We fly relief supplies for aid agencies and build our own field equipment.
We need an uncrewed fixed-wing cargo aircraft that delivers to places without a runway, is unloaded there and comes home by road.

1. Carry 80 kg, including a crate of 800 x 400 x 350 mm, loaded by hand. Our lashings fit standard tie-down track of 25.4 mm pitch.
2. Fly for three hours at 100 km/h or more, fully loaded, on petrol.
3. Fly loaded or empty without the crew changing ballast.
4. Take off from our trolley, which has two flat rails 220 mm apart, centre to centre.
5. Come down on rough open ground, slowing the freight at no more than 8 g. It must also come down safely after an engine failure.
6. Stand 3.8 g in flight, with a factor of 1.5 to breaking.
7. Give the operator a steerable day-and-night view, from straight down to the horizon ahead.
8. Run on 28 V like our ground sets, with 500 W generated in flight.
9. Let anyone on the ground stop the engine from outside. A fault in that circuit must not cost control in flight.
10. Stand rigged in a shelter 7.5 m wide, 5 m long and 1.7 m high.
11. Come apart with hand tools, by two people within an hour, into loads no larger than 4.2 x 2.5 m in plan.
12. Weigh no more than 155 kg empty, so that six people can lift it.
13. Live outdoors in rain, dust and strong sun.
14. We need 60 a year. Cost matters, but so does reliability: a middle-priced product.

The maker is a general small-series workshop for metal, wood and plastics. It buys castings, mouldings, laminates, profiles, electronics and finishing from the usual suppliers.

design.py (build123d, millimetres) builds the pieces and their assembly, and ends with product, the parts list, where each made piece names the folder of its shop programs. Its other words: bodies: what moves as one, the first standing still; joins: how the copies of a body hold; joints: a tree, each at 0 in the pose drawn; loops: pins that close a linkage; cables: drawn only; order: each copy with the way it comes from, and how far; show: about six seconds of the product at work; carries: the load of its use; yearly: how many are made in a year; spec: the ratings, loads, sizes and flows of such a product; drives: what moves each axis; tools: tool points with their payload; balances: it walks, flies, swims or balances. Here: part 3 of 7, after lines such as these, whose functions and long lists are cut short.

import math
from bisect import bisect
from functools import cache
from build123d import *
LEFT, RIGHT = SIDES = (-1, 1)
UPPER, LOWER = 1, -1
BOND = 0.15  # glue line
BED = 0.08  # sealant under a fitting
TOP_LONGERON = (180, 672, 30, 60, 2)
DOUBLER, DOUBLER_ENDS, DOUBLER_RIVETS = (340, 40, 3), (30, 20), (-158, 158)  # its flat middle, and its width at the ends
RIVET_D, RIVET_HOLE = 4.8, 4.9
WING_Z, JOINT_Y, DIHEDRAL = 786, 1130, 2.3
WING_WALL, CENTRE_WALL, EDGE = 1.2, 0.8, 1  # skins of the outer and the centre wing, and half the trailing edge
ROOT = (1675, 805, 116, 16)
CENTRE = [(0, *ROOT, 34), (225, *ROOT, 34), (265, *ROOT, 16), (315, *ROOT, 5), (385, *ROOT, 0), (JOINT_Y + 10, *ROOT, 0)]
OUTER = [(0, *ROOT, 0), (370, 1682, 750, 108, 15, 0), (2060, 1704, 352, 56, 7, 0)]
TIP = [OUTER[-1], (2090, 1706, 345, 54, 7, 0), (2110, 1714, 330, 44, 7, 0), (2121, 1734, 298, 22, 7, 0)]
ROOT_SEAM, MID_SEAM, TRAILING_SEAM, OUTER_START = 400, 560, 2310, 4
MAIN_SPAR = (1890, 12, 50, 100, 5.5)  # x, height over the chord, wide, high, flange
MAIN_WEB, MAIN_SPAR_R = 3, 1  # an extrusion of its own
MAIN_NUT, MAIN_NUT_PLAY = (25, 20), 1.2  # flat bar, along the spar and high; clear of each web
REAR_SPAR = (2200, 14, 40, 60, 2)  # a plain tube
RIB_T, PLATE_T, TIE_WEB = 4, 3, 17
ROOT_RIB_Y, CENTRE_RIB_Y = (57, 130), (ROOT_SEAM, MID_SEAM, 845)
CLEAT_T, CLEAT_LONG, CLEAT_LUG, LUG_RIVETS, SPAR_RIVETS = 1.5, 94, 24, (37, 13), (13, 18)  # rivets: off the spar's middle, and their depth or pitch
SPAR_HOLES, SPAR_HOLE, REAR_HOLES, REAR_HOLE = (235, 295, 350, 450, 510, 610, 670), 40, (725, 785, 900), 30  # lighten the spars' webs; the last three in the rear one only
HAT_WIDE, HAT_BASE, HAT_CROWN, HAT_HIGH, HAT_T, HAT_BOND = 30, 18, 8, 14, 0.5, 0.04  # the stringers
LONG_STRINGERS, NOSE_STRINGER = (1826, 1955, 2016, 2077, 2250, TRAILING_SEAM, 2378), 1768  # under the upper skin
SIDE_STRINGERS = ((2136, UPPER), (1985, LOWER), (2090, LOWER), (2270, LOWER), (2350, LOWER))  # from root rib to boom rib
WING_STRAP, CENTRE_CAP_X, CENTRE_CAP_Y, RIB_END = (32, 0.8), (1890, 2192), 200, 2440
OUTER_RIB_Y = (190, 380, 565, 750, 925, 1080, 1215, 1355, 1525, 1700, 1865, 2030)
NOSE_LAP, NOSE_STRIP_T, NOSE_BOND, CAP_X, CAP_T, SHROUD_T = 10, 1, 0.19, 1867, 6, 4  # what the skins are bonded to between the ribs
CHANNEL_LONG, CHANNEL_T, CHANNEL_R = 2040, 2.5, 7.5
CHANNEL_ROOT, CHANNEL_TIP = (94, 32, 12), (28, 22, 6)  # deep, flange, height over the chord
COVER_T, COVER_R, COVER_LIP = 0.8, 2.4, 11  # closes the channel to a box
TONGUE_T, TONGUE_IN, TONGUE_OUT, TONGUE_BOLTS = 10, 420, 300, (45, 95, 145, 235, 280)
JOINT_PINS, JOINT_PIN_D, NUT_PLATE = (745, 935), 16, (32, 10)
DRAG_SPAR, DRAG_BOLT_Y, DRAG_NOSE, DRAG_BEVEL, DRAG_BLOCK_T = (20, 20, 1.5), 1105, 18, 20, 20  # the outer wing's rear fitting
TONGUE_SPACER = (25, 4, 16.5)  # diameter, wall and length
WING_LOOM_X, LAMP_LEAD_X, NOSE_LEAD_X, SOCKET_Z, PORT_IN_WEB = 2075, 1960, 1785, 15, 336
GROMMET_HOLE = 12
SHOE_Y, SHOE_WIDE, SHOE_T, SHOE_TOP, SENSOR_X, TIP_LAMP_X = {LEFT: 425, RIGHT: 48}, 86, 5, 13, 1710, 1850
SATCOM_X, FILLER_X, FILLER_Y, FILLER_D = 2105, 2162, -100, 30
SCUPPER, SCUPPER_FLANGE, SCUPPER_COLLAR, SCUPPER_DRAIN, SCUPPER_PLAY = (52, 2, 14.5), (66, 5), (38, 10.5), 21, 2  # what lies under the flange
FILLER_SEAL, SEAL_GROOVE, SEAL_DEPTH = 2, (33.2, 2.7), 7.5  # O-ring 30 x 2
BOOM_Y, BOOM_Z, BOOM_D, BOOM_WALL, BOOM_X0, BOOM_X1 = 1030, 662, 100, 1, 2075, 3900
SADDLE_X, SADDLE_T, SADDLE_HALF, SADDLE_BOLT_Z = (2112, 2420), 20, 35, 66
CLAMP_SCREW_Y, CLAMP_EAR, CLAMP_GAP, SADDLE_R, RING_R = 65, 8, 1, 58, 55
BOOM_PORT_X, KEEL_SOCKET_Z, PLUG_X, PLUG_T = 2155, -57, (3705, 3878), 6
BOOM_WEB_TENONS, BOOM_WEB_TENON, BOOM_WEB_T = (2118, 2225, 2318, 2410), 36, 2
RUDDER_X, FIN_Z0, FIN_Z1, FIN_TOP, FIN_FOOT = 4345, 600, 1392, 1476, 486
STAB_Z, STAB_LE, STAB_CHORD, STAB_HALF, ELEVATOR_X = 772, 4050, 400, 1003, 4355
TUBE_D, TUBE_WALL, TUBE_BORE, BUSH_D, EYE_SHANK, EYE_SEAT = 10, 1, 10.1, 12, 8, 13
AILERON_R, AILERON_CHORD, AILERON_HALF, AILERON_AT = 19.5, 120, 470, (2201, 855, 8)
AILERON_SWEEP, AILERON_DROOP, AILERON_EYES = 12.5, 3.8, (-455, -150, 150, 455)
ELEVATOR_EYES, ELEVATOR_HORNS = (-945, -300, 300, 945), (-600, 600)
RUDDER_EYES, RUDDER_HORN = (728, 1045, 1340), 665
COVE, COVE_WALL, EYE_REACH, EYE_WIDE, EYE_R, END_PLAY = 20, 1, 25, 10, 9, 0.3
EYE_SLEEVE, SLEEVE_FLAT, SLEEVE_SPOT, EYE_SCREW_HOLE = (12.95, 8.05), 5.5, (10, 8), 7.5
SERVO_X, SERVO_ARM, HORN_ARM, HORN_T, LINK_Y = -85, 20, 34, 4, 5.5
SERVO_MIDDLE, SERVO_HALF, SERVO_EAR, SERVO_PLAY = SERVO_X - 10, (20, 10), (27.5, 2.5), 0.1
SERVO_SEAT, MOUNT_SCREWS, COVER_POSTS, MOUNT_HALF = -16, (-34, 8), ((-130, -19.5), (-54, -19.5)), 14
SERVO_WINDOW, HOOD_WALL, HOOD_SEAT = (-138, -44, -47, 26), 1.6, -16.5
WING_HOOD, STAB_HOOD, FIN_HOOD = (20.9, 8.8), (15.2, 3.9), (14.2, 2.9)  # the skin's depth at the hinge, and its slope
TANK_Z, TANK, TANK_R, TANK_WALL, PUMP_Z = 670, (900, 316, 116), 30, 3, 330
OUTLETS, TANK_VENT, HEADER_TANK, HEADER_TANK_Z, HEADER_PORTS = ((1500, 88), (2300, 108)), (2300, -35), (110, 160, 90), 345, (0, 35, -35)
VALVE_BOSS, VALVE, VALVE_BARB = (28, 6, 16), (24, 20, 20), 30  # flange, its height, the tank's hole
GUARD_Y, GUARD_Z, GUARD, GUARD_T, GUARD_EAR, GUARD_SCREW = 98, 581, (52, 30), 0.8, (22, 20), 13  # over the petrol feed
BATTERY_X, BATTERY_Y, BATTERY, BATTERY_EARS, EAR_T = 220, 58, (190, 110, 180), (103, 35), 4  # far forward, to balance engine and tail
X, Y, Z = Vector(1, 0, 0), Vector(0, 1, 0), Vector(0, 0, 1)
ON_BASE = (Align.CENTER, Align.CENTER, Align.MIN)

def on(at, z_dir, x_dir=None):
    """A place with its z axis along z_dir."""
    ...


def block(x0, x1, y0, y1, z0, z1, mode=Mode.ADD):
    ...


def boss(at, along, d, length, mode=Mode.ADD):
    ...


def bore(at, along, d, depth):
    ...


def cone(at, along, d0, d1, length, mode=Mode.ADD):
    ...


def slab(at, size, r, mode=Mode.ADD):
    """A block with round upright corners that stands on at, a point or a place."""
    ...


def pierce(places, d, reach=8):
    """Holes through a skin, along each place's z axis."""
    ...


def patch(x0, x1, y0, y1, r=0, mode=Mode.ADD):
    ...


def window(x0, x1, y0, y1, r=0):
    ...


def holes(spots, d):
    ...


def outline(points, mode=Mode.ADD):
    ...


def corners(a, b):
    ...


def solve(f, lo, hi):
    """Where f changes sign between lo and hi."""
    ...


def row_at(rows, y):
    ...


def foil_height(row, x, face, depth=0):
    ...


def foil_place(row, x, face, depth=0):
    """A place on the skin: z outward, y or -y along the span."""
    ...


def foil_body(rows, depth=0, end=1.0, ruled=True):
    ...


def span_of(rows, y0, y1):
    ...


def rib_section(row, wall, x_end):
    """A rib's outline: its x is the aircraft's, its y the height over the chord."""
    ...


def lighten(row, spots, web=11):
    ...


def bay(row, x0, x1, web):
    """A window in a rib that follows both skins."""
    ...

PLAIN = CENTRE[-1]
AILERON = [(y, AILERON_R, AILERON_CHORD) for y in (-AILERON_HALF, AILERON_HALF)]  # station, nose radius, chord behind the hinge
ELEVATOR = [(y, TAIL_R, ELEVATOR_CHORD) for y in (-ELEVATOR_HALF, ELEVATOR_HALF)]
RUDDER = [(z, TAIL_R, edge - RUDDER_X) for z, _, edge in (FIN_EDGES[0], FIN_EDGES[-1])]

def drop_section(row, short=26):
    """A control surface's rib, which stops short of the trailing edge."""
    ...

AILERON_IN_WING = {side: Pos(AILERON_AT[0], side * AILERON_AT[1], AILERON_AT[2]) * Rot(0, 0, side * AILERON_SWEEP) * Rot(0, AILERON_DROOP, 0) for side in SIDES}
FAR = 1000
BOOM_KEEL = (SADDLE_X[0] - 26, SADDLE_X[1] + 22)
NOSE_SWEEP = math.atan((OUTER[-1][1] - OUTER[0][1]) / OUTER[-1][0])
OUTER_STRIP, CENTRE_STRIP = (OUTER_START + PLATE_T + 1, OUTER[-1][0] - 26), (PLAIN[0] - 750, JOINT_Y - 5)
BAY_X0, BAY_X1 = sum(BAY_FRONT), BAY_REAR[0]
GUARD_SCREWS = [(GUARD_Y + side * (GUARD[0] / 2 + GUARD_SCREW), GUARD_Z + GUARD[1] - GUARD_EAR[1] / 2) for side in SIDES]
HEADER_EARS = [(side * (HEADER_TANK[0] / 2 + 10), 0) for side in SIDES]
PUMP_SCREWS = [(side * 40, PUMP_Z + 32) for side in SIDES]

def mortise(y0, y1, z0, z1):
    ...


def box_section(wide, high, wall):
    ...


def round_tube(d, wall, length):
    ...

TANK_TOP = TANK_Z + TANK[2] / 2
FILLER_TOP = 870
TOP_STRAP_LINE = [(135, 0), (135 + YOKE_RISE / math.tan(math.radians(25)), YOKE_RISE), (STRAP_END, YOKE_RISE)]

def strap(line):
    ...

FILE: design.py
def make_tank_strap():
    return strap(TOP_STRAP_LINE)


def make_filler_boss():
    with BuildPart() as fitting:
        boss((0, 0, 0), Z, FILLER_D + 18, 8)
        boss((0, 0, 0), -Z, FILLER_D + 5.8, 4)
        pierce([Pos()], FILLER_D)
    return fitting.part


def make_tank_outlet():
    with BuildPart() as fitting:
        boss((0, 0, 0), -Z, 28, 4)
        boss((0, 0, 4), -Z, 11.8, 24)
        boss((0, 0, -14), X, 6, 24)
        bore((0, 0, 4), -Z, 5, 20)
        bore((0, 0, -14), X, 4.5, 24)
    return fitting.part


def make_valve_boss():
    flange, high, d = VALVE_BOSS
    with BuildPart() as fitting:
        steps_of((flange, -high, 0), (d - 0.2, 0, 4))
        pierce([Pos()], 10)
    return fitting.part


def make_tank_valve():
    """Shut without current, so the tank is closed whenever the ignition is off."""
    with BuildPart() as valve:
        slab((0, 0, -VALVE[2]), VALVE, 2)
        steps_of((10, 0, 8))
        boss((0, 0, -VALVE[2] / 2), X, 6, VALVE_BARB)
        boss((0, 0, -VALVE[2] / 2), -X, 19, 46)
        bore((0, 0, 8), -Z, 5, 10 + VALVE[2] / 2)
        bore((0, 0, -VALVE[2] / 2), X, 4.5, VALVE_BARB)
    return valve.part


GUARD_HALF = (BAY_X1 - BAY_X0) / 2


def make_fuel_guard():
    """A trough under the tank, on the side away from the door, that shuts valves, hoses and leads off from the freight."""
    (wide, high), (reach, deep), t = GUARD, GUARD_EAR, GUARD_T
    with BuildPart() as guard:
        with BuildSketch(Plane.YZ):
            add(channel_section(wide, high, t, t))
        extrude(amount=GUARD_HALF - 2 * t, both=True)
        for way, side in corners(1, 1):
            with BuildSketch(Plane.XY.offset(high - deep)):
                with BuildLine():
                    end, wall = way * (GUARD_HALF - t / 2), side * (wide - t) / 2
                    FilletPolyline((end - way * 5, wall), (end, wall), (end, side * (wide / 2 + reach)), radius=1.5 * t)
                trace(line_width=t)
            extrude(amount=deep, dir=Z)
        pierce([on((way * GUARD_HALF, y - GUARD_Y, z - GUARD_Z), X) for way in SIDES for y, z in GUARD_SCREWS], 3.8, 2)
    return guard.part


def make_filler_neck():
    return round_tube(FILLER_D, 2, FILLER_TOP - TANK_TOP)


def make_filler_cap():
    with BuildPart() as cap:
        boss((0, 0, 4), -Z, 42, 9)
        fillet(cap.edges().filter_by(GeomType.CIRCLE), 2.5)
        boss((0, 0, 0), -Z, FILLER_D + 5, 14)
        bore((0, 0, 0), -Z, FILLER_D, 14)
    return cap.part


SCUPPER_Z = WING_Z + foil_height(CENTRE[0], FILLER_X, UPPER, -BOND)


def make_filler_ring():
    """A scupper, bonded on once the neck is in, wherever that stands in its wide hole. An O-ring seals it to the neck;
    spilt petrol and rain run from its gutter through a hose and out under the belly."""
    (d, wall, deep), (collar, high), (groove, wide) = SCUPPER, SCUPPER_COLLAR, SEAL_GROOVE
    skin = Plane(origin=(0, 0, 0), z_dir=Plane(foil_place(CENTRE[0], FILLER_X, UPPER)).z_dir)
    with BuildPart() as ring:
        boss((0, 0, 0), skin.z_dir, *SCUPPER_FLANGE)
        fillet(ring.faces().filter_by(GeomType.PLANE).sort_by(Axis.Z)[-1].edges(), 3)
        with BuildSketch(Plane.XY.offset(-deep)):
            Circle(d / 2)
        extrude(amount=2 * deep)
        split(bisect_by=skin.offset(SCUPPER_FLANGE[1]), keep=Keep.BOTTOM)
        bore((0, 0, wall - deep), Z, d - 2 * wall, 2 * deep)
        boss((0, 0, -deep), Z, collar, high)
        boss((-SCUPPER_DRAIN, 0, -deep), -Z, 6, 12)
        bore((-SCUPPER_DRAIN, 0, wall - deep), -Z, 3.6, 20)
        pierce([Pos()], FILLER_D + 0.5, deep)
        bore((0, 0, -SEAL_DEPTH - wide / 2), Z, groove, wide)
    return ring.part


def make_filler_seal():
    with BuildPart() as seal:
        Torus((FILLER_D + FILLER_SEAL) / 2, FILLER_SEAL / 2)
    return seal.part


def make_header_tank():
    """Fills by gravity from both ends of the tank and vents back into its top; the pump draws from its bottom."""
    high, middle = HEADER_TANK[1] / 2, HEADER_TANK[2] / 2
    with BuildPart() as tank:
        add(eared_box(HEADER_TANK, HEADER_EARS, 3.8, 16))
        for x in HEADER_PORTS:
            boss((x, high - 2, middle), Y, 6, 20)
        boss((HEADER_PORTS[2], 2 - high, middle), -Y, 6, 20)
        boss((HEADER_PORTS[1], 2 - high, middle), -Y, 16, 18)
    return tank.part


def make_fuel_pump():
    with BuildPart() as pump:
        slab((0, 12, 0), (110, 56, EAR_T), 6)
        boss((-65, 0, 23), X, 44, 130)
        boss((0, 0, 23), X, 6, 80)
        boss((0, 0, 23), -X, 4, 80)
        pierce([Pos(y, z - PUMP_Z, 0) for y, z in PUMP_SCREWS], 3.8)
    return pump.part


# ======================================================================== inside the wing

SPAR_END = JOINT_Y - 1
WEB_X = MAIN_SPAR[0] - TONGUE_T / 2  # the outer spar's web lies against the tongue
BUSH_SHANK, DOUBLER_RISE = TOP_LONGERON[3] - TOP_LONGERON[4], BOND + DOUBLER[2]
BUSH_WAIST = (22, BUSH_SHANK + 4, BUSH_SHANK + 34)  # of the tall rear one: diameter, start and end
SOCKET_HOLE = 16.3
JOINT_PIN_BORE, TONGUE_BORE, SLEEVE_THREAD, SLEEVE_HOLLOW = JOINT_PIN_D + 0.05, 8.05, 30, (16, 48)  # the hollow's diameter and floor
PAIR_Y = [side * y for side in SIDES for y in (sum(ROOT_RIB_Y) / 2, BOOM_Y)]  # the middles of the rib pairs that cleats tie to the main spar


def spar_floor(spar):
    return WING_Z + spar[1] - spar[3] / 2


def centre_spar(section):
    extrude(section, amount=SPAR_END, both=True)
    for side in SIDES:
        bore((0, side * TOP_LONGERON[0], 0), -Z, 10.5, 60)


SPAR_HOLE_Y = [0, *(side * y for side in SIDES for y in SPAR_HOLES)]
REAR_HOLE_Y = SPAR_HOLE_Y + [side * y for side in SIDES for y in REAR_HOLES]
CLEAT_ROW = [(SPAR_RIVETS[0], k * SPAR_RIVETS[1]) for k in (-1, 0, 1)]  # behind the tongue's way
MAIN_HOLLOW = (MAIN_SPAR[2] - 2 * MAIN_WEB, MAIN_SPAR[3] - 2 * MAIN_SPAR[4])


def make_main_spar():
    """Its flanges are thicker than its webs, and the upper one runs whole over the wing bolts."""
    with BuildPart() as spar:
        with BuildSketch(Plane.XZ) as section:
            RectangleRounded(*MAIN_SPAR[2:4], MAIN_SPAR_R)
            RectangleRounded(*MAIN_HOLLOW, MAIN_SPAR_R, mode=Mode.SUBTRACT)
        centre_spar(section.sketch)
        pierce([on((0, side * y, 0), X) for side in SIDES for y in JOINT_PINS], JOINT_PIN_BORE, 30)
        for y in (side * y for side in SIDES for y in JOINT_PINS):
            cone((-MAIN_SPAR[2] / 2, y, 0), X, JOINT_PIN_D + 2, JOINT_PIN_D, 1, Mode.SUBTRACT)
        pierce([on((0, y, 0), X) for y in SPAR_HOLE_Y], SPAR_HOLE, 30)
        pierce([Pos(x, y + dy, 0) for y in PAIR_Y for x, dy in CLEAT_ROW], RIVET_HOLE, 60)
    return spar.part


def make_rear_spar():
    with BuildPart() as spar:
        with BuildSketch(Plane.XZ) as section:
            box_section(*REAR_SPAR[2:])
        centre_spar(section.sketch)
        pierce([on((0, y, 0), X) for y in REAR_HOLE_Y], REAR_HOLE, 30)
        for side in SIDES:
            bore((0, side * TOP_LONGERON[0], 0), Z, 20, 60)
            bore((0, side * DRAG_BOLT_Y, 0), -Z, 6.2, 60)
    return spar.part


def make_rear_sleeve_nut():
    """Stands on the spar's lower wall, and is bonded into the upper one."""
    with BuildPart() as nut:
        Cylinder(19.9 / 2, REAR_SPAR[3] - REAR_SPAR[4], align=ON_BASE)
        chamfer(nut.edges().filter_by(GeomType.CIRCLE), 0.5)
        bore((0, 0, 0), Z, 8.5, SLEEVE_THREAD + 6)
        bore((0, 0, 0), Z, 10, SLEEVE_THREAD)
        bore((0, 0, SLEEVE_HOLLOW[1]), Z, SLEEVE_HOLLOW[0], REAR_SPAR[3])
    return nut.part


def make_main_sleeve_nut():
    """Goes in by the nearest hole in the web, and is bonded to the lower flange with a bolt drawing it down. The webs keep it from turning."""
    with BuildPart() as nut:
        with BuildSketch():
            Rectangle(MAIN_HOLLOW[0] - 2 * MAIN_NUT_PLAY, MAIN_NUT[0])
            holes([(0, 0)], 10)
        extrude(amount=MAIN_NUT[1])
    return nut.part


def wing_bush(spar, shank):
    """Keeps the wing bolt from crushing the longeron, and sets the wing's height."""
    with BuildPart() as bush:
        steps_of((15.9, 0, shank), (30, shank, spar_floor(spar) - TOP_LONGERON[1] - TOP_LONGERON[4]))
        chamfer([bush.edges().filter_by(GeomType.CIRCLE).sort_by(Axis.Z)[k] for k in (0, -1)], 0.5)
        bore((0, 0, 0), Z, 10.5, 200)
    return bush.part


def make_main_bush():
    return wing_bush(MAIN_SPAR, BUSH_SHANK + DOUBLER_RISE)


def make_rear_bush():
    with BuildPart() as bush:
        add(wing_bush(REAR_SPAR, BUSH_SHANK))
        waist(*BUSH_WAIST)
    return bush.part


def make_nut_plate():
    with BuildPart() as plate:
        with BuildSketch():
            RectangleRounded(NUT_PLATE[0], NUT_PLATE[0], 6)
            holes([(0, 0)], 12)
        extrude(amount=NUT_PLATE[1])
    return plate.part


# Stringers, spar caps and the trailing web leave the centre wing's upper skin free over 50 at most between the spars. So held, it buckles at a strain of
# 1.6e-3 or more, against 4e-4 for each g
BAY_END = BOOM_Y - SADDLE_HALF - PLATE_T - BOND  # the inner boom rib
STRINGER_LONG = {"long": 2 * BAY_END, "side": BAY_END - ROOT_RIB_Y[1] - PLATE_T / 2 - BOND, "nose": BAY_END - ROOT_SEAM + RIB_T / 2}


def inside_skin(row, x, face, depth):
    """A place inside the skin, on the line between a stringer's two edges: z inward, y or -y along the span."""
    front, rear = [Vector(edge, 0, foil_height(row, edge, face, depth + HAT_BOND)) for edge in (x - HAT_WIDE / 2, x + HAT_WIDE / 2)]
    return on((front + rear) / 2, (front - rear).cross(Y) * face, rear - front)


WING_STRAP_AT = inside_skin(PLAIN, TRAILING_SEAM, UPPER, CENTRE_WALL + HAT_BOND)
LONG_STRINGER_AT = [WING_STRAP_AT * Pos(0, 0, WING_STRAP[1] + BED) if x == TRAILING_SEAM else inside_skin(PLAIN, x, UPPER, CENTRE_WALL) for x in LONG_STRINGERS]
SIDE_STRINGER_AT = [inside_skin(PLAIN, x, face, CENTRE_WALL) for x, face in SIDE_STRINGERS]
NOSE_STRINGER_AT = inside_skin(PLAIN, NOSE_STRINGER, UPPER, CENTRE_WALL)


def hat_side(grow):
    """One half of a stringer's back, from its edge to its crown."""
    return [(HAT_WIDE / 2 + grow, HAT_T + grow), (HAT_BASE / 2 + grow, HAT_T + grow), (HAT_CROWN / 2 + grow, HAT_HIGH + grow)]


def both_ways(half):
    return half + [(-x, z) for x, z in reversed(half)]


HAT_SECTION = both_ways([(HAT_WIDE / 2, 0), *hat_side(0)]) + both_ways([(HAT_T - HAT_BASE / 2, 0), (HAT_T - HAT_CROWN / 2, HAT_HIGH - HAT_T)])


def hat_stringer(long):
    """Cut from one extruded top-hat profile."""
    with BuildPart() as bar:
        with BuildSketch(Plane.XZ):
            outline(HAT_SECTION)
        extrude(amount=long / 2, both=True)
    return bar.part


def make_long_stringer():
    return hat_stringer(STRINGER_LONG["long"])


def make_side_stringer():
    return hat_stringer(STRINGER_LONG["side"])


def make_nose_stringer():
    return hat_stringer(STRINGER_LONG["nose"])


def make_wing_strap():
    """Laps the seam ahead of the trailing skin from inside."""
    with BuildPart() as strip:
        with BuildSketch():
            Rectangle(WING_STRAP[0], 2 * SPAR_END)
        extrude(amount=WING_STRAP[1])
    return strip.part


def skin_notch(place, points):
    outline([((p := (place * Pos(x, 0, z)).position).X, p.Z) for x, z in points], Mode.SUBTRACT)


def stringer_notches(places):
    for place in places:
        skin_notch(place, both_ways([(HAT_WIDE / 2 + BOND, -2), *hat_side(BOND)]))


def comb_edges(row, wall, x, face, spar_face):
    """Heights of a spar's face and of the skin's inside, over the cap that fills the gap between them."""
    return spar_face + face * BOND / 2, face * min(face * foil_height(row, x + way * RIB_T / 2, face, wall + BOND / 2) for way in SIDES)


def comb(edges, y0, y1, ribs, notches=()):
    """A spar cap, halved into each rib. Its x runs along the span."""
    with BuildPart() as cap:
        with BuildSketch():
            patch(y0, y1, *edges)
            for y, wide in [(y, RIB_T) for y in ribs] + [(y, 24) for y in notches]:
                mortise(y - wide / 2, y + wide / 2, *sorted((0, sum(edges) / 2)))
        extrude(amount=RIB_T)
    return cap.part


def comb_slot(x, edges):
    mortise(x - RIB_T / 2, x + RIB_T / 2, *sorted((sum(edges) / 2, math.copysign(100, edges[1]))))


CENTRE_CAPS = [(x, comb_edges(PLAIN, CENTRE_WALL, x, face, spar[1] + face * spar[3] / 2)) for x, spar in zip(CENTRE_CAP_X, (MAIN_SPAR, REAR_SPAR)) for face in (UPPER, LOWER)]


def make_centre_cap(number):
    """Over and under the main spar, then over and under the rear one."""
    return comb(CENTRE_CAPS[number - 1][1], CENTRE_CAP_Y, BAY_END, CENTRE_RIB_Y)


TRAILING_WEB_X, TRAILING_WEB_HALF = RIB_END + 0.5, BAY_END - 2


def make_trailing_web():
    """Closes the centre wing from skin to skin behind the ribs."""
    with BuildPart() as web:
        with BuildSketch():
            patch(-TRAILING_WEB_HALF, TRAILING_WEB_HALF, *(foil_height(PLAIN, TRAILING_WEB_X + RIB_T, face, CENTRE_WALL + HAT_BOND) for face in (LOWER, UPPER)))
        extrude(amount=RIB_T)
    return web.part


CLEAT_HALF, LUG_START = SADDLE_HALF - BOND, MAIN_SPAR[2] / 2 + 1.5


def make_rib_cleat():
    """Lies on the main spar between a pair of ribs, bonded and riveted to all three. One over and one under the spar take the tail's 580 N m at 6 g
    as 5.8 kN each: 1.7 MPa in the glue, or 1.9 kN on each of the spar's three rivets alone. Its z points away from the spar."""
    with BuildPart() as cleat:
        with BuildSketch(Plane((0, 0, CLEAT_T), Y, -X)):
            add(channel_section(2 * CLEAT_HALF, CLEAT_LUG, CLEAT_T, CLEAT_T))
        extrude(amount=CLEAT_LONG / 2, both=True)
        for side in SIDES:
            block(-LUG_START, LUG_START, side * (CLEAT_HALF - 2 * CLEAT_T), side * 50, -50, 50, Mode.SUBTRACT)
        pierce([Pos(x, y, 0) for x, y in CLEAT_ROW], RIVET_HOLE)
        pierce([on((way * LUG_RIVETS[0], 0, -LUG_RIVETS[1]), Y) for way in SIDES], RIVET_HOLE, 50)
    return cleat.part


LUG_SPOTS = corners(LUG_RIVETS[0], MAIN_SPAR[3] / 2 + BOND - LUG_RIVETS[1])  # in a rib, about the spar's middle


def cleat_holes():
    holes([(MAIN_SPAR[0] + x, MAIN_SPAR[1] + z) for x, z in LUG_SPOTS], RIVET_HOLE)


def centre_rib(row):
    add(rib_section(row, CENTRE_WALL, RIB_END))
    for x, z, wide, high, _ in (MAIN_SPAR, REAR_SPAR):
        mortise(x - wide / 2, x + wide / 2, z - high / 2, z + high / 2)
    skin_notch(WING_STRAP_AT, [(x * (WING_STRAP[0] / 2 + 0.5), z) for x, z in ((-1, -2), (-1, WING_STRAP[1] + BOND), (1, WING_STRAP[1] + BOND), (1, -2))])


def blunt_nose(y=0):
    """Room for the nose strip, y outboard of the joint."""
    window(0, ROOT[0] + y * math.tan(NOSE_SWEEP) + NOSE_LAP + WING_WALL + 0.5, -100, 100)


NOSE_BAY, TAIL_BAY, TIE_HOLES = (1705, 1838, 8), (2238, 2370, 8), (1975, WING_LOOM_X)
ROOT_RIB_HOLES = ((1985, 8, 64), (2065, 9, 60), (2138, 12, 52), (2280, 10, 34))  # x, height and diameter


def make_root_rib():
    """The tail's moment runs in from the boom as torsion of the main spar; a pair of these ribs hands it to the wing bolts."""
    with BuildPart() as rib:
        with BuildSketch():
            centre_rib(CENTRE[0])
            stringer_notches(LONG_STRINGER_AT)
            cleat_holes()
            for x, z, d in ROOT_RIB_HOLES:
                holes([(x, z)], d)
            bay(CENTRE[0], NOSE_BAY[0] - 35, LONG_STRINGERS[0] - 20, NOSE_BAY[2])
        extrude(amount=PLATE_T)
    return rib.part


def make_centre_rib():
    with BuildPart() as rib:
        with BuildSketch():
            centre_rib(PLAIN)
            stringer_notches([*LONG_STRINGER_AT, *SIDE_STRINGER_AT, NOSE_STRINGER_AT])
            for cap in CENTRE_CAPS:
                comb_slot(*cap)
            lighten(PLAIN, (NOSE_LEAD_X, *TIE_HOLES), 25)
            blunt_nose()
        extrude(amount=RIB_T)
    return rib.part


BOOM_WEB_Z = BOOM_Z + SADDLE_BOLT_Z + 13.1 - WING_Z


def make_boom_web():
    """Ties the keels of two boom ribs together just above the saddles, so that a side load on the fin pulls and pushes them edgewise."""
    with BuildPart() as web:
        with BuildSketch():
            patch(BOOM_KEEL[0] + 2, BOOM_KEEL[1] - 2, -SADDLE_HALF + 0.05, SADDLE_HALF - 0.05)
            for x in BOOM_WEB_TENONS:
                patch(x - BOOM_WEB_TENON / 2, x + BOOM_WEB_TENON / 2, -SADDLE_HALF - PLATE_T, SADDLE_HALF + PLATE_T)
            holes([(BOOM_PORT_X + 65 * k, 0) for k in range(4)], 36)
        extrude(amount=BOOM_WEB_T)
    return web.part


def make_boom_rib():
    """Its keel reaches down through the skin to the boom's saddles."""
    bolt = BOOM_Z + SADDLE_BOLT_Z - WING_Z
    with BuildPart() as rib:
        with BuildSketch():
            with BuildLine():
                FilletPolyline((BOOM_KEEL[0], 0), (BOOM_KEEL[0], bolt - 12), (BOOM_KEEL[1], bolt - 12), (BOOM_KEEL[1], 0), radius=12)
                Line((BOOM_KEEL[1], 0), (BOOM_KEEL[0], 0))
            make_face()
            centre_rib(PLAIN)
            cleat_holes()
            lighten(PLAIN, TIE_HOLES, TIE_WEB)
            bay(PLAIN, *NOSE_BAY)
            blunt_nose()
            for x in (2280, 2345):
                holes([(x, -8)], 44)
            for x in BOOM_WEB_TENONS:
                mortise(x - BOOM_WEB_TENON / 2, x + BOOM_WEB_TENON / 2, BOOM_WEB_Z, BOOM_WEB_Z + BOOM_WEB_T)
            holes([(x, bolt) for x in SADDLE_X], 8.1)
            holes([(BOOM_PORT_X, KEEL_SOCKET_Z)], SOCKET_HOLE)
        extrude(amount=PLATE_T, dir=Z)
    return rib.part


def make_end_rib():
    with BuildPart() as rib:
        with BuildSketch():
            centre_rib(PLAIN)
            lighten(PLAIN, (1985,))
            lighten(PLAIN, (2135,), TIE_WEB)
            bay(PLAIN, *NOSE_BAY)
            bay(PLAIN, *TAIL_BAY)
            holes([(WING_LOOM_X, SOCKET_Z)], SOCKET_HOLE)
        extrude(amount=PLATE_T)
    return rib.part


def channel_at(y):
    """Depth, flange and height of the outer spar."""
    t = (y - OUTER_START) / CHANNEL_LONG
    return [a + (b - a) * t for a, b in zip(CHANNEL_ROOT, CHANNEL_TIP)]


def channel_section(depth, flange, wall=CHANNEL_T, r=CHANNEL_R):
    """Across the spar: x up its web, y along its flanges."""
    with BuildSketch() as section:
        patch(-depth / 2, depth / 2, 0, 100, r + wall)
        window(wall - depth / 2, depth / 2 - wall, wall, 100, r)
        window(-100, 100, flange, 200)
    return section.face()


def make_outer_spar():
    with BuildPart() as spar:
        loft([Plane.YZ * channel_section(*CHANNEL_ROOT[:2]), Plane.YZ.offset(CHANNEL_LONG) * channel_section(*CHANNEL_TIP[:2])], ruled=True)
        pierce([Pos(y - OUTER_START, 0, 0) for y in TONGUE_BOLTS], TONGUE_BORE)
        pierce([Pos(PORT_IN_WEB, 0, 0)], GROMMET_HOLE)
    return spar.part


OUTER_SPAR_IN_WING = {side: on((WEB_X, side * OUTER_START, CHANNEL_ROOT[2]), -X, (0, side * CHANNEL_LONG, CHANNEL_TIP[2] - CHANNEL_ROOT[2])) for side in SIDES}


COVER_ENDS = [(depth - 2 * (CHANNEL_T + BOND), COVER_LIP) for depth, _, _ in (CHANNEL_ROOT, CHANNEL_TIP)]
COVER_SLOPE = Vector(CHANNEL_LONG, 0, CHANNEL_TIP[1] - CHANNEL_ROOT[1])
COVER_IN_SPAR = on((0, 0, CHANNEL_ROOT[1]), Y.cross(COVER_SLOPE), COVER_SLOPE)


def make_spar_cover():
    """Bonded into the open side of the outer spar, it makes the box that takes the wing's torsion."""
    with BuildPart() as cover:
        loft([Plane.YZ.offset(x) * channel_section(*end, COVER_T, COVER_R) for x, end in zip((0, CHANNEL_LONG), COVER_ENDS)], ruled=True)
        pierce([Pos(PORT_IN_WEB, 0, 0)], GROMMET_HOLE)
    return cover.part


def cap_edges(y, face):
    """Heights of the spar's flange and of the skin's inside, over the cap."""
    depth, _, height = channel_at(y)
    return height + face * (depth / 2 + BOND / 2), face * min(face * foil_height(row_at(OUTER, y), x, face, WING_WALL + BOND) for x in (CAP_X, CAP_X + CAP_T))


def spar_cap(face):
    """Fills the gap between spar and skin, and is halved into each rib."""
    ends = (OUTER_START + PLATE_T + BOND, OUTER_RIB_Y[-1] - RIB_T / 2 - BOND)
    with BuildPart() as cap:
        with BuildSketch():
            outline([(y, cap_edges(y, face)[0]) for y in ends[::-1]] + [(y, cap_edges(y, face)[1]) for y in sorted({*ends, OUTER[1][0], *OUTER_RIB_Y[:-1]})])
            for y in OUTER_RIB_Y[:-1]:
                mortise(y - RIB_T / 2, y + RIB_T / 2, *sorted((0, sum(cap_edges(y, face)) / 2)))
        extrude(amount=CAP_T)
    return cap.part


def make_upper_spar_cap():
    return spar_cap(UPPER)


def make_lower_spar_cap():
    return spar_cap(LOWER)


SHROUD_X = BOND / 2 - EYE_REACH


def make_shroud_web():
    """Closes the wing from skin to skin along the aileron's bay. Its x runs outboard along the hinge."""
    hinge, half = Plane(AILERON_IN_WING[RIGHT]), AILERON_HALF - 2

    def inside(y, face):
        def over_skin(x, z):
            p = hinge.from_local_coords((x, y, face * z))
            return face * (p.Z - foil_height(row_at(OUTER, p.Y), p.X, face, WING_WALL + BOND))

        return y, face * min(solve(lambda z: over_skin(x, z), 0, 50) for x in (SHROUD_X, SHROUD_X + SHROUD_T))

    stations = [half * k / 3 for k in range(-3, 4)]
    with BuildPart() as web:
        with BuildSketch():
            outline([inside(y, UPPER) for y in stations] + [inside(y, LOWER) for y in stations[::-1]])
            for y in AILERON_EYES:
                window(y - EYE_WIDE / 2 - 1, y + EYE_WIDE / 2 + 1, -EYE_R - 1, EYE_R + 1)
            window(-18, 18, -50, -COVE / 2 - 4, 3)
        extrude(amount=SHROUD_T)
    return web.part


def outboard(y, over=0):
    """A point along the outer spar, in the flat of the tongue."""
    return tuple(Vector(y, channel_at(y)[2] + over).rotate(Axis.Z, DIHEDRAL))[:2]

def make_tongue():
    middle, deep, slim = MAIN_SPAR[1], 42, 26
    with BuildPart() as tongue:
        with BuildSketch():
            outline([(-TONGUE_IN, middle - slim), (-200, middle - deep), outboard(20, -deep), outboard(TONGUE_OUT, -slim + 8),
                     outboard(TONGUE_OUT, slim - 8), outboard(20, deep), (-200, middle + deep), (-TONGUE_IN, middle + slim)])
            fillet([v for v in vertices() if abs(v.X) > 250], 14)
            holes([(y - JOINT_Y, middle) for y in JOINT_PINS], JOINT_PIN_BORE)
            holes([outboard(y) for y in TONGUE_BOLTS], TONGUE_BORE)
            for y, d in ((-335, 26), (-292, 32), (-245, 36), (-140, 44), (-80, 44), (-20, 44)):
                holes([(y, middle)], d)
        extrude(amount=TONGUE_T)
    return tongue.part


def make_tongue_spacer():
    """One on each side of each pin keeps the tongue in the middle of the main spar; its chamfer leads it in."""
    with BuildPart() as spacer:
        add(round_tube(*TONGUE_SPACER))
        chamfer(spacer.faces().sort_by(Axis.Z)[-1].outer_wire().edges(), 2.5)
    return spacer.part


DRAG_START = DRAG_BOLT_Y - DRAG_NOSE
DRAG_LONG = JOINT_Y + OUTER_RIB_Y[0] + 10 - DRAG_START


def make_drag_spar():
    """Lies level through the outer wing's first two ribs, and is bolted inside the rear spar. Its y is up."""
    with BuildPart() as spar:
        with BuildSketch(Plane.XY.offset(-10)):
            box_section(*DRAG_SPAR)
        extrude(amount=DRAG_LONG + 10)
        split(bisect_by=Plane.XY.rotated((DRAG_BEVEL, 0, 0)))
        pierce([on((0, 0, DRAG_NOSE), Y)], 6.2, 20)
    return spar.part


DRAG_BLOCK = [size - 2 * REAR_SPAR[4] - 2 * BOND for size in REAR_SPAR[2:4]]


def make_drag_block():
    with BuildPart() as socket:
        with BuildSketch():
            RectangleRounded(*DRAG_BLOCK, 1)
            Rectangle(DRAG_SPAR[0] + 0.4, DRAG_SPAR[1] + 0.4, mode=Mode.SUBTRACT)
        extrude(amount=DRAG_BLOCK_T)
        bore((0, 0, DRAG_BLOCK_T / 2), -Y, 6.2, 40)
        bore((0, 0, DRAG_BLOCK_T / 2), Y, 6, 40)
    return socket.part


DRAG_PANEL = (OUTER_START + PLATE_T + 0.1, OUTER_RIB_Y[0] - RIB_T / 2 - 0.1)
DRAG_PANEL_Z = REAR_SPAR[1] - DRAG_SPAR[1] / 2 - BOND / 2 - RIB_T


def make_drag_panel():
    """Takes the drag spar's pull to the tongue, in shear."""
    half = (DRAG_PANEL[1] - DRAG_PANEL[0]) / 2
    with BuildPart() as panel:
        with BuildSketch():
            patch(MAIN_SPAR[0] + TONGUE_T / 2 + BOND / 2, REAR_SPAR[0] + DRAG_SPAR[0] / 2, -half, half)
            holes([(1975, 0), (2110, 0)], 90)
        extrude(amount=RIB_T)
    return panel.part


def cove_hole(y, thickness):
    """Where the aileron's swept cove spar crosses a rib."""
    hinge, points = Plane(AILERON_IN_WING[RIGHT]), []
    for x, z in corners(COVE / 2 + BOND, COVE / 2 + BOND):
        start = hinge.from_local_coords((x - EYE_REACH - COVE / 2, 0, z))
        points += [start + hinge.y_dir * ((y + way * thickness / 2 - start.Y) / hinge.y_dir.Y) for way in SIDES]
    return [(points[k].X, points[k].Z) for k in (1, 4, 6, 3)]


def outer_rib(y, thickness=RIB_T):
    row = row_at(OUTER, y + thickness / 2)
    depth, flange, height = channel_at(y - thickness / 2)
    add(rib_section(row, WING_WALL, row[1] + row[2] - 40))
    mortise(WEB_X - flange, WEB_X, height - depth / 2, height + depth / 2)
    if y < TONGUE_OUT:
        half = 42 if y < 20 else 29
        mortise(WEB_X, WEB_X + TONGUE_T, height - half - 0.5, height + half + 0.5)
        lean = math.radians(DIHEDRAL)
        middle, half = REAR_SPAR[1] / math.cos(lean) - y * math.tan(lean), DRAG_SPAR[1] / 2 + thickness / 2 * lean
        mortise(REAR_SPAR[0] - DRAG_SPAR[0] / 2, REAR_SPAR[0] + DRAG_SPAR[0] / 2, middle - half, middle + half)
    if y < OUTER_STRIP[0]:
        lighten(row, (1970, 2140), TIE_WEB)
        bay(row, NOSE_BAY[0], 1835, 8)
        bay(row, *TAIL_BAY)
        return
    blunt_nose(y + thickness / 2)
    lighten(row, [NOSE_LEAD_X, LAMP_LEAD_X] + [WING_LOOM_X] * (y < 800) + [2280] * (y < 300) + [2180] * (300 < y < 400), 11 if y < 1500 else 9)
    for face in (UPPER, LOWER) * (y < OUTER_RIB_Y[-1]):
        mortise(CAP_X, CAP_X + CAP_T, *sorted((sum(cap_edges(y, face)) / 2, face * 100)))
    if abs(y - AILERON_AT[1]) < AILERON_HALF + 60:
        outline(cove := cove_hole(y, thickness), Mode.SUBTRACT)
        if abs(y - AILERON_AT[1]) < AILERON_HALF:
            window(min(cove[1][0], cove[2][0]) - 2, 3000, -100, 100)


def make_outer_root_rib():
    with BuildPart() as rib:
        with BuildSketch():
            outer_rib(OUTER_START + PLATE_T / 2, PLATE_T)
            holes([(WING_LOOM_X, SOCKET_Z)], SOCKET_HOLE)
        extrude(amount=PLATE_T)
    return rib.part


def make_outer_rib(number):
    with BuildPart() as rib:
        with BuildSketch():
            outer_rib(OUTER_RIB_Y[number - 1])
        extrude(amount=RIB_T)
    return rib.part


# ======================================================================== on the wing

TIP_SPIGOT = 24


def make_right_tip_cap():
    joint = OUTER[-1]
    spigot = [(joint[0] - TIP_SPIGOT, *joint[1:]), (joint[0] + 4, *joint[1:])]
    with BuildPart() as cap:
        add(foil_body([(joint[0] + BOND, *joint[1:]), *TIP[1:]], ruled=False))
        add(foil_body(spigot, WING_WALL + 0.25, 0.85))
        add(foil_body([(joint[0] - TIP_SPIGOT - 1, *joint[1:]), TIP[1], (TIP[2][0] - 2, *TIP[2][1:])], 2.8, 0.8), mode=Mode.SUBTRACT)
        add(foil_body([(joint[0] + 2, *joint[1:]), TIP[1], (TIP[2][0] - 2, *TIP[2][1:])], 1.6, 0.88), mode=Mode.SUBTRACT)
        bore((TIP_LAMP_X, TIP[-1][0], TIP[-1][4]), -Y, 10.2, 20)
    return cap.part


def make_left_tip_cap():
    with BuildPart() as cap:
        add(make_right_tip_cap())
        mirror(about=Plane.XZ, mode=Mode.REPLACE)
    return cap.part


SHOE_ROW = {side: row_at(OUTER, y) for side, y in SHOE_Y.items()}
SENSOR_Z = {side: round(foil_height(row, SENSOR_X, LOWER) - SHOE_T - 4) for side, row in SHOE_ROW.items()}
PROBE_IN_WING = on((SHOE_ROW[RIGHT][1] + 1, SHOE_Y[RIGHT], 23), (0.25, 0, 1), Y)
PROBE_LEAD, PROBE_PORT = on((SHOE_ROW[RIGHT][1] + 5.5, SHOE_Y[RIGHT], 14), (-1, 0, 1)), 4  # the lead's way through shoe and skin


def shoe(side):
    """Wraps the leading edge and holds the air-data sensors."""
    y, nose, *_ = SHOE_ROW[side]
    y0, y1, sensor = y - SHOE_WIDE / 2, y + SHOE_WIDE / 2, (SENSOR_X, y, SENSOR_Z[side])
    add(foil_body(span_of(OUTER, y0, y1), -SHOE_T, 0.3))
    block(nose - 20, SENSOR_X + 16, 0, FAR, -60, SHOE_TOP, Mode.INTERSECT)
    block(nose + 20, SENSOR_X + 20, 0, FAR, -5, 60, Mode.SUBTRACT)
    boss(sensor, Z, 18, 14)
    if side == RIGHT:
        with Locations(PROBE_IN_WING):
            Cylinder(8, 16, align=(Align.CENTER, Align.CENTER, Align.MAX))
        pierce([PROBE_IN_WING], 8.2, 4)
        pierce([PROBE_LEAD], PROBE_PORT, 9)
    add(foil_body(span_of(OUTER, y0 - 5, y1 + 5), -NOSE_BOND, 0.4), mode=Mode.SUBTRACT)
    bore(sensor, Z, 9.2, 16)


def make_right_shoe():
    with BuildPart() as part:
        shoe(RIGHT)
    return part.part


def make_left_shoe():
    with BuildPart() as part:
        shoe(LEFT)
        mirror(about=Plane.XZ, mode=Mode.REPLACE)
    return part.part


def make_air_sensor():
    with BuildPart() as sensor:
        boss((0, 0, 0), Z, 9, 22)
        boss((0, 0, 0), -Z, 14, 2)
    return sensor.part


def make_air_probe():
    with BuildPart() as probe:
        with BuildSketch(Plane.XZ):
            with BuildLine():
                Polyline((3, 58), (0, 58), (0, -3.8), (4, -3.8), (4, 0), (7, 0))
                Spline((7, 0), (7, 14), (12, 36), (9, 53), (3, 58), tangents=((0, 1), (-1, 0.2)))
            make_face()
        revolve(axis=Axis.Z)
    return probe.part


def make_lamp():
    with BuildPart() as lamp:
        boss((0, 0, 0), Z, 16, 7)
        fillet(lamp.faces().sort_by(Axis.Z)[-1].edges(), 6)
        boss((0, 0, 0), -Z, 10, 14)
    return lamp.part


def make_vent_cap():  # a closed blister
    with BuildPart() as cap:
        with BuildSketch():
            SlotOverall(40, 16)
        extrude(amount=4)
        fillet(cap.faces().sort_by(Axis.Z)[-1].edges(), 3)
    return cap.part


def aerial_stud(d):
    boss((0, 0, 0), -Z, d, 14)


def make_satcom_aerial():
    with BuildPart() as aerial:
        slab((0, 0, 0), (112, 96, 62), 30)
        fillet(aerial.faces().sort_by(Axis.Z)[-1].edges(), 14)
        slab((0, 0, 0), (128, 112, 5), 36)
        cone((-50, 20, 24), (-1, 0.3, 0), 24, 10, 52)
        aerial_stud(12)
    return aerial.part


def make_gnss_dome():
    with BuildPart() as dome:
        loft([Plane.XY.offset(z) * Face(Wire(Edge.make_ellipse(a, b))) for z, a, b in ((0, 58, 36), (8, 54, 33), (20, 40, 25), (26, 20, 13))])
        cone((14, 0, 16), Z, 40, 22, 15)
        aerial_stud(12)
    return dome.part


def make_whip_aerial():
    with BuildPart() as whip:
        boss((0, 0, 0), Z, 10, 236)
        fillet(whip.faces().sort_by(Axis.Z)[-1].edges(), 4)
        cone((0, 0, 0), Z, 28, 14, 28)
        aerial_stud(8)
    return whip.part


def make_breather():
    with BuildPart() as breather:
        boss((0, 0, 0), Z, 12, 4)
        fillet(breather.faces().sort_by(Axis.Z)[-1].edges(), 2)
        boss((0, 0, 0), -Z, 6, 8)
    return breather.part


def make_stop_button():
    with BuildPart() as button:
        boss((0, 0, 0), Z, 27, 5)
        fillet(button.faces().sort_by(Axis.Z)[-1].edges(), 3)
        boss((0, 0, 0), -Z, 19, 24)
    return button.part


def make_loom_socket():
    with BuildPart() as socket:
        boss((0, 0, 0), -Z, 16, 12)
        with BuildSketch():
            RegularPolygon(9.5, 6, major_radius=False)
        extrude(amount=3)
        boss((0, 0, 0), Z, 17, 14)
        bore((0, 0, 4), Z, 14, 10)
    return socket.part


def panel_barrel():
    steps_of((16, -12, 0), (22, 0, 1.5))


def make_wing_socket():
    """Socket and plug float in their shells, and mate by themselves as the wing slides home."""
    with BuildPart() as socket:
        panel_barrel()
        bore((0, 0, 1.5), -Z, 12.4, 10)
        boss((0, 0, -8.5), Z, 3, 1.3)
    return socket.part


def make_wing_plug():
    with BuildPart() as plug:
        panel_barrel()
        steps_of((11, 0, 11.5))
        chamfer(plug.faces().sort_by(Axis.Z)[-1].edges(), 1.5)
    return plug.part


PLUG_ELBOW = SADDLE_HALF


def make_angled_plug():
    with BuildPart() as plug:
        boss((0, 0, 4), Z, 14, 10)
        boss((0, 0, 14), Z, 18, PLUG_ELBOW - 5)
        boss((0, 0, PLUG_ELBOW), X, 13, 24)
    return plug.part


# ======================================================================== control surfaces

COVE_X = -EYE_REACH - COVE / 2
AILERON_COVE, STAB_COVE = AILERON_HALF + 60, STAB_HALF - 2
RUDDER_RIB_Z = [z + way * ((EYE_WIDE + RIB_T) / 2 + END_PLAY) for z, way in zip(RUDDER_EYES, (-1, 1, 1))]
RUDDER_TUBE = (FIN_Z0 - 15, FIN_Z1 + 15)
ELEVATOR_TUBE = ELEVATOR_EYES[-1] + 15


def beside(eyes):
    """A rib stands outboard of each eye, and keeps the surface from sliding along its hinge."""
    return [y + math.copysign((EYE_WIDE + RIB_T) / 2 + END_PLAY, y) for y in eyes]


def cove_spar(y0, y1, eyes, mount_screws):
    with BuildPart() as spar:
        with BuildSketch(Plane.XZ.offset(-y1)):
            box_section(COVE, COVE, COVE_WALL)
        extrude(amount=y1 - y0)
        pierce([on((0, y, 0), X) for y in eyes], EYE_SEAT, COVE)
        pierce([Pos(0, y, 0) for y in eyes], EYE_SCREW_HOLE, COVE)
        for y in mount_screws:
            bore((0, y, 0), -X, 2.8, COVE)
    return spar.part


AILERON_COVE_HOLES = (-AILERON_COVE, AILERON_COVE, AILERON_EYES, MOUNT_SCREWS)
STAB_COVE_HOLES = (-STAB_COVE, STAB_COVE, ELEVATOR_EYES, [y + dy for y in ELEVATOR_HORNS for dy in MOUNT_SCREWS])
FIN_COVE_HOLES = (FIN_Z0, FIN_Z1, RUDDER_EYES, [RUDDER_HORN + side * dy for side in SIDES for dy in MOUNT_SCREWS])


def make_aileron_cove():
    return cove_spar(*AILERON_COVE_HOLES)


def make_stab_cove():
    return cove_spar(*STAB_COVE_HOLES)


def make_fin_cove():
    return cove_spar(*FIN_COVE_HOLES)


def make_aileron_tube():
    return round_tube(TUBE_D, TUBE_WALL, 2 * AILERON_HALF - 4)


def make_elevator_tube():
    return round_tube(TUBE_D, TUBE_WALL, 2 * ELEVATOR_TUBE)


def make_rudder_tube():
    return round_tube(TUBE_D, TUBE_WALL, RUDDER_TUBE[1] - RUDDER_TUBE[0])


def control_rib(row, horn=False):
    with BuildPart() as rib:
        with BuildSketch():
            add(drop_section(row))
            if horn:
                outline([(-8, 0), (-6, -HORN_ARM), (6, -HORN_ARM), (13, 0)])
                with Locations((0, -HORN_ARM)):
                    Circle(6)
                holes([(0, -HORN_ARM)], 4)
            holes([(0, 0)], TUBE_BORE)
        extrude(amount=HORN_T if horn else RIB_T)
    return rib.part


def make_aileron_rib():
    return control_rib(AILERON[0])


def make_elevator_rib():
    return control_rib(ELEVATOR[0])


def make_rudder_rib(number):
    return control_rib(row_at(RUDDER, RUDDER_RIB_Z[number - 1] + RIB_T / 2))


def make_aileron_horn():
    return control_rib(AILERON[0], horn=True)


def make_elevator_horn():
    return control_rib(ELEVATOR[0], horn=True)


def make_rudder_horn():
    return control_rib(row_at(RUDDER, RUDDER_HORN + HORN_T / 2), horn=True)


def make_hinge_eye():
    """Its turned shank plugs into a sleeve in the cove spar, where one screw from outside draws it tight: the surface comes off with its eyes."""
    with BuildPart() as eye:
        with BuildSketch():
            Circle(EYE_R)
            patch(-EYE_REACH, 0, -EYE_R, EYE_R)
            holes([(0, 0)], BUSH_D)
        extrude(amount=EYE_WIDE)
        add(on((-EYE_REACH, 0, EYE_WIDE / 2), -X) * eye_shank())
        pierce([on((COVE_X, 0, EYE_WIDE / 2), Y)], 4)
    return eye.part


def eye_shank():
    with BuildPart() as shank:
        steps_of((EYE_SHANK, 0, COVE))
        chamfer(shank.faces().sort_by(Axis.Z)[-1].edges(), 0.8)
    return shank.part


def make_eye_sleeve():
    """Bonded into both webs of the cove spar, it bears the eye's shank over its whole length. The screw's head sits on its flat."""
    with BuildPart() as sleeve:
        steps_of((EYE_SLEEVE[0], 0, COVE))
        bore((0, 0, 0), Z, EYE_SLEEVE[1], COVE)
        break_ends()
        with BuildSketch(Plane((SLEEVE_FLAT, 0, COVE / 2), Z, X)):
            SlotOverall(*SLEEVE_SPOT)
        extrude(amount=5, mode=Mode.SUBTRACT)
        pierce([on((0, 0, COVE / 2), X)], 4.3)
    return sleeve.part


def make_hinge_bush():
    return round_tube(BUSH_D, 0.97, EYE_WIDE)


def make_servo_mount():
    """A cradle, open toward the hatch: the servo's ears slide into its slots, and the hood holds the servo down."""
    foot, (long, high), (ear, ear_t) = COVE_X - COVE / 2, SERVO_HALF, SERVO_EAR
    with BuildPart() as mount:
        block(SERVO_WINDOW[0] + 3, foot, SERVO_SEAT - 9, SERVO_SEAT, -MOUNT_HALF, MOUNT_HALF)
        block(foot - 4, foot, MOUNT_SCREWS[0] - 7, MOUNT_SCREWS[1] + 7, -COVE / 2, COVE / 2)
        with BuildSketch(Plane.XY.offset(COVE / 2 - 3)):
            outline([(foot, SERVO_SEAT), (foot, MOUNT_SCREWS[1] + 7), (foot - 4, MOUNT_SCREWS[1] + 7), (foot - 19, SERVO_SEAT)])
        extrude(amount=3)
        block(SERVO_MIDDLE - ear - 5, SERVO_MIDDLE + ear + 5, SERVO_SEAT, SERVO_SEAT + ear_t + 3, -MOUNT_HALF, MOUNT_HALF)
        block(SERVO_MIDDLE - ear, SERVO_MIDDLE + ear, SERVO_SEAT - 24, SERVO_SEAT, high, MOUNT_HALF)
        block(SERVO_MIDDLE - long - SERVO_PLAY, SERVO_MIDDLE + long + SERVO_PLAY, -50, 0, -50, high, Mode.SUBTRACT)
        block(SERVO_MIDDLE - ear - 0.3, SERVO_MIDDLE + ear + 0.3, SERVO_SEAT - SERVO_PLAY, SERVO_SEAT + ear_t + SERVO_PLAY, -50, high, Mode.SUBTRACT)
        pierce([on((foot, y, 0), X) for y in MOUNT_SCREWS], 3.8, 5)
        for x, y in COVER_POSTS:
            bore((x, y, -MOUNT_HALF), Z, 2.3, 10)
    return mount.part


def hood(depth, slope):
    """Closes the servo's hatch, presses the servo into its cradle with a rib, and fairs its arm and link."""
    x0, x1, y0, y1 = SERVO_WINDOW
    skin = Plane((0, 0, -depth)).rotated((0, -slope, 0))
    under = lambda x, by: -depth + x * math.tan(math.radians(slope)) - by
    crest = [(-134, under(-134, 0)), (-104, min(under(-104, 6), -33)), (-60, -44), (-14, -46)]
    with BuildPart() as cover:
        with BuildSketch(Plane.XZ.offset(-20)):
            with BuildLine():
                Spline(crest)
                Polyline(crest[-1], (-14, 0), (-134, 0), crest[0])
            make_face()
        extrude(amount=30)
        split(bisect_by=skin, keep=Keep.BOTTOM)
        with BuildSketch(skin):
            patch(x0 - 8, x1 + 8, y0 - 8, y1 + 8, 10)
        extrude(amount=-HOOD_WALL)
        with BuildSketch(Plane.XZ.offset(HOOD_WALL - 20)):
            with BuildLine():
                Spline([(x, z + HOOD_WALL * 1.15) for x, z in crest])
                Polyline((-14, crest[-1][1] + HOOD_WALL * 1.15), (-14, 0), (-134, 0), (-134, crest[0][1] + HOOD_WALL * 1.15))
            make_face()
        extrude(amount=30 - 2 * HOOD_WALL, mode=Mode.SUBTRACT)
        with BuildSketch(Plane.XZ.offset(-COVER_POSTS[0][1] - 2)):
            ends = [SERVO_MIDDLE + way * (SERVO_HALF[0] - 3) for way in SIDES]
            outline([(x, -SERVO_HALF[1]) for x in ends] + [(x, under(x, 0.8)) for x in ends[::-1]])
        extrude(amount=4)
        for x, y in COVER_POSTS:
            boss((x, y, -MOUNT_HALF), -Z, 9, -under(x, 0.8) - MOUNT_HALF)
            bore((x, y, 0), -Z, 3.2, 60)
            bore((x, y, HOOD_SEAT), -Z, 6, 40)
    return cover.part


def make_wing_hood():
    return hood(*WING_HOOD)


def make_stab_hood():
    return hood(*STAB_HOOD)


def make_fin_hood():
    return hood(*FIN_HOOD)


def make_servo_case():
    with BuildPart() as case:
        slab(on((SERVO_MIDDLE, SERVO_SEAT - 26.5, 0), Y, X), (2 * SERVO_HALF[0], 2 * SERVO_HALF[1], 36.5), 2)
        block(SERVO_MIDDLE - SERVO_EAR[0], SERVO_MIDDLE + SERVO_EAR[0], SERVO_SEAT, SERVO_SEAT + SERVO_EAR[1], -9.5, 9.5)
        boss((SERVO_X, SERVO_SEAT + 10, 0), Y, 13, 1.5)
        bore((SERVO_X, SERVO_SEAT + 2, 0), Y, 6.1, 12)
        boss((SERVO_MIDDLE - SERVO_HALF[0], SERVO_SEAT - 18, 0), -X, 9, 8)  # the socket of its lead
    return case.part


def make_servo_output():
    with BuildPart() as output:
        with BuildSketch(Plane.XZ):
            with Locations((SERVO_X, -SERVO_ARM / 2)):
                SlotCenterToCenter(SERVO_ARM, 10, rotation=90)
            holes([(SERVO_X, -SERVO_ARM)], 4)
        extrude(amount=HORN_T / 2, both=True)
        boss((SERVO_X, SERVO_SEAT + 2.1, 0), Y, 6, -SERVO_SEAT - 2.1)
    return output.part


LINK_ENDS = [Vector(SERVO_X, LINK_Y, -SERVO_ARM), Vector(0, LINK_Y, -HORN_ARM)]
ROD_END_AT = [on(a, b - a, Y) for a, b in (LINK_ENDS, LINK_ENDS[::-1])]  # z along the link, x along the bolt
ROD_END, BALL_WIDE, LINK_ROD = 22, 7, 60


def make_rod_end_body():
    with BuildPart() as body:
        boss((-2.5, 0, 0), X, 13, 5)
        boss((0, 0, 5.5), Z, 6.5, ROD_END - 5.5)
        bore((0, 0, ROD_END), -Z, 4, 12)
        Sphere(4.78, mode=Mode.SUBTRACT)
    return body.part


def make_rod_end_ball():
    with BuildPart() as ball:
        Sphere(4.75, rotation=(0, 90, 0))
        Box(BALL_WIDE, 20, 20, mode=Mode.INTERSECT)
        bore((-5, 0, 0), X, 4, 10)
    return ball.part


# ======================================================================== booms

BOOM_R = BOOM_D / 2
BOOM_BORE = BOOM_D - 2 * BOOM_WALL


def make_boom():
    with BuildPart() as boom:
        boss((BOOM_X0, 0, 0), X, BOOM_D, BOOM_X1 - BOOM_X0)
        bore((BOOM_X0, 0, 0), X, BOOM_BORE, BOOM_X1 - BOOM_X0)
        for x in SADDLE_X:
            bore((x, 0, 0), Z, 8.1, BOOM_D)
        pierce([on((BOOM_PORT_X, 0, 0), Y)], GROMMET_HOLE, BOOM_D)
    return boom.part


CLAMP_HALF, CLAMP_BORE, SADDLE_TOP, SADDLE_EAR = CLAMP_SCREW_Y + 8, BOOM_D + 0.04, SADDLE_BOLT_Z + 13, 18


def make_saddle():
    """Its x lies across the boom and its y upward; it hangs between the keels of two boom ribs."""
    with BuildPart() as saddle:
        with BuildSketch():
            Circle(SADDLE_R)
            patch(-CLAMP_HALF, CLAMP_HALF, 0, SADDLE_EAR)
            patch(-SADDLE_HALF + 0.05, SADDLE_HALF - 0.05, 0, SADDLE_TOP)
            fillet([v for v in vertices() if abs(math.hypot(v.X, v.Y) - SADDLE_R) < 0.01 and v.Y > 1], 6)
            holes([(0, 0)], CLAMP_BORE)
            window(-100, 100, -100, CLAMP_GAP / 2)
        extrude(amount=SADDLE_T)
        pierce([on((0, SADDLE_BOLT_Z, SADDLE_T / 2), X)], 8.1, 40)
        bore((0, 0, SADDLE_T / 2), Y, 8, SADDLE_BOLT_Z)
        for side in SIDES:
            bore((side * CLAMP_SCREW_Y, 0, SADDLE_T / 2), Y, 6, SADDLE_EAR + 1)
    return saddle.part


def make_clamp_ring():
    with BuildPart() as ring:
        with BuildSketch():
            Circle(RING_R)
            patch(-CLAMP_HALF, CLAMP_HALF, 0, CLAMP_EAR)
            fillet([v for v in vertices() if abs(math.hypot(v.X, v.Y) - RING_R) < 0.01 and v.Y > 1], 5.5)
            holes([(0, 0)], CLAMP_BORE)
            window(-100, 100, -100, CLAMP_GAP / 2)
        extrude(amount=SADDLE_T)
        for side in SIDES:
            bore((side * CLAMP_SCREW_Y, 0, SADDLE_T / 2), Y, 6.5, 30)
    return ring.part
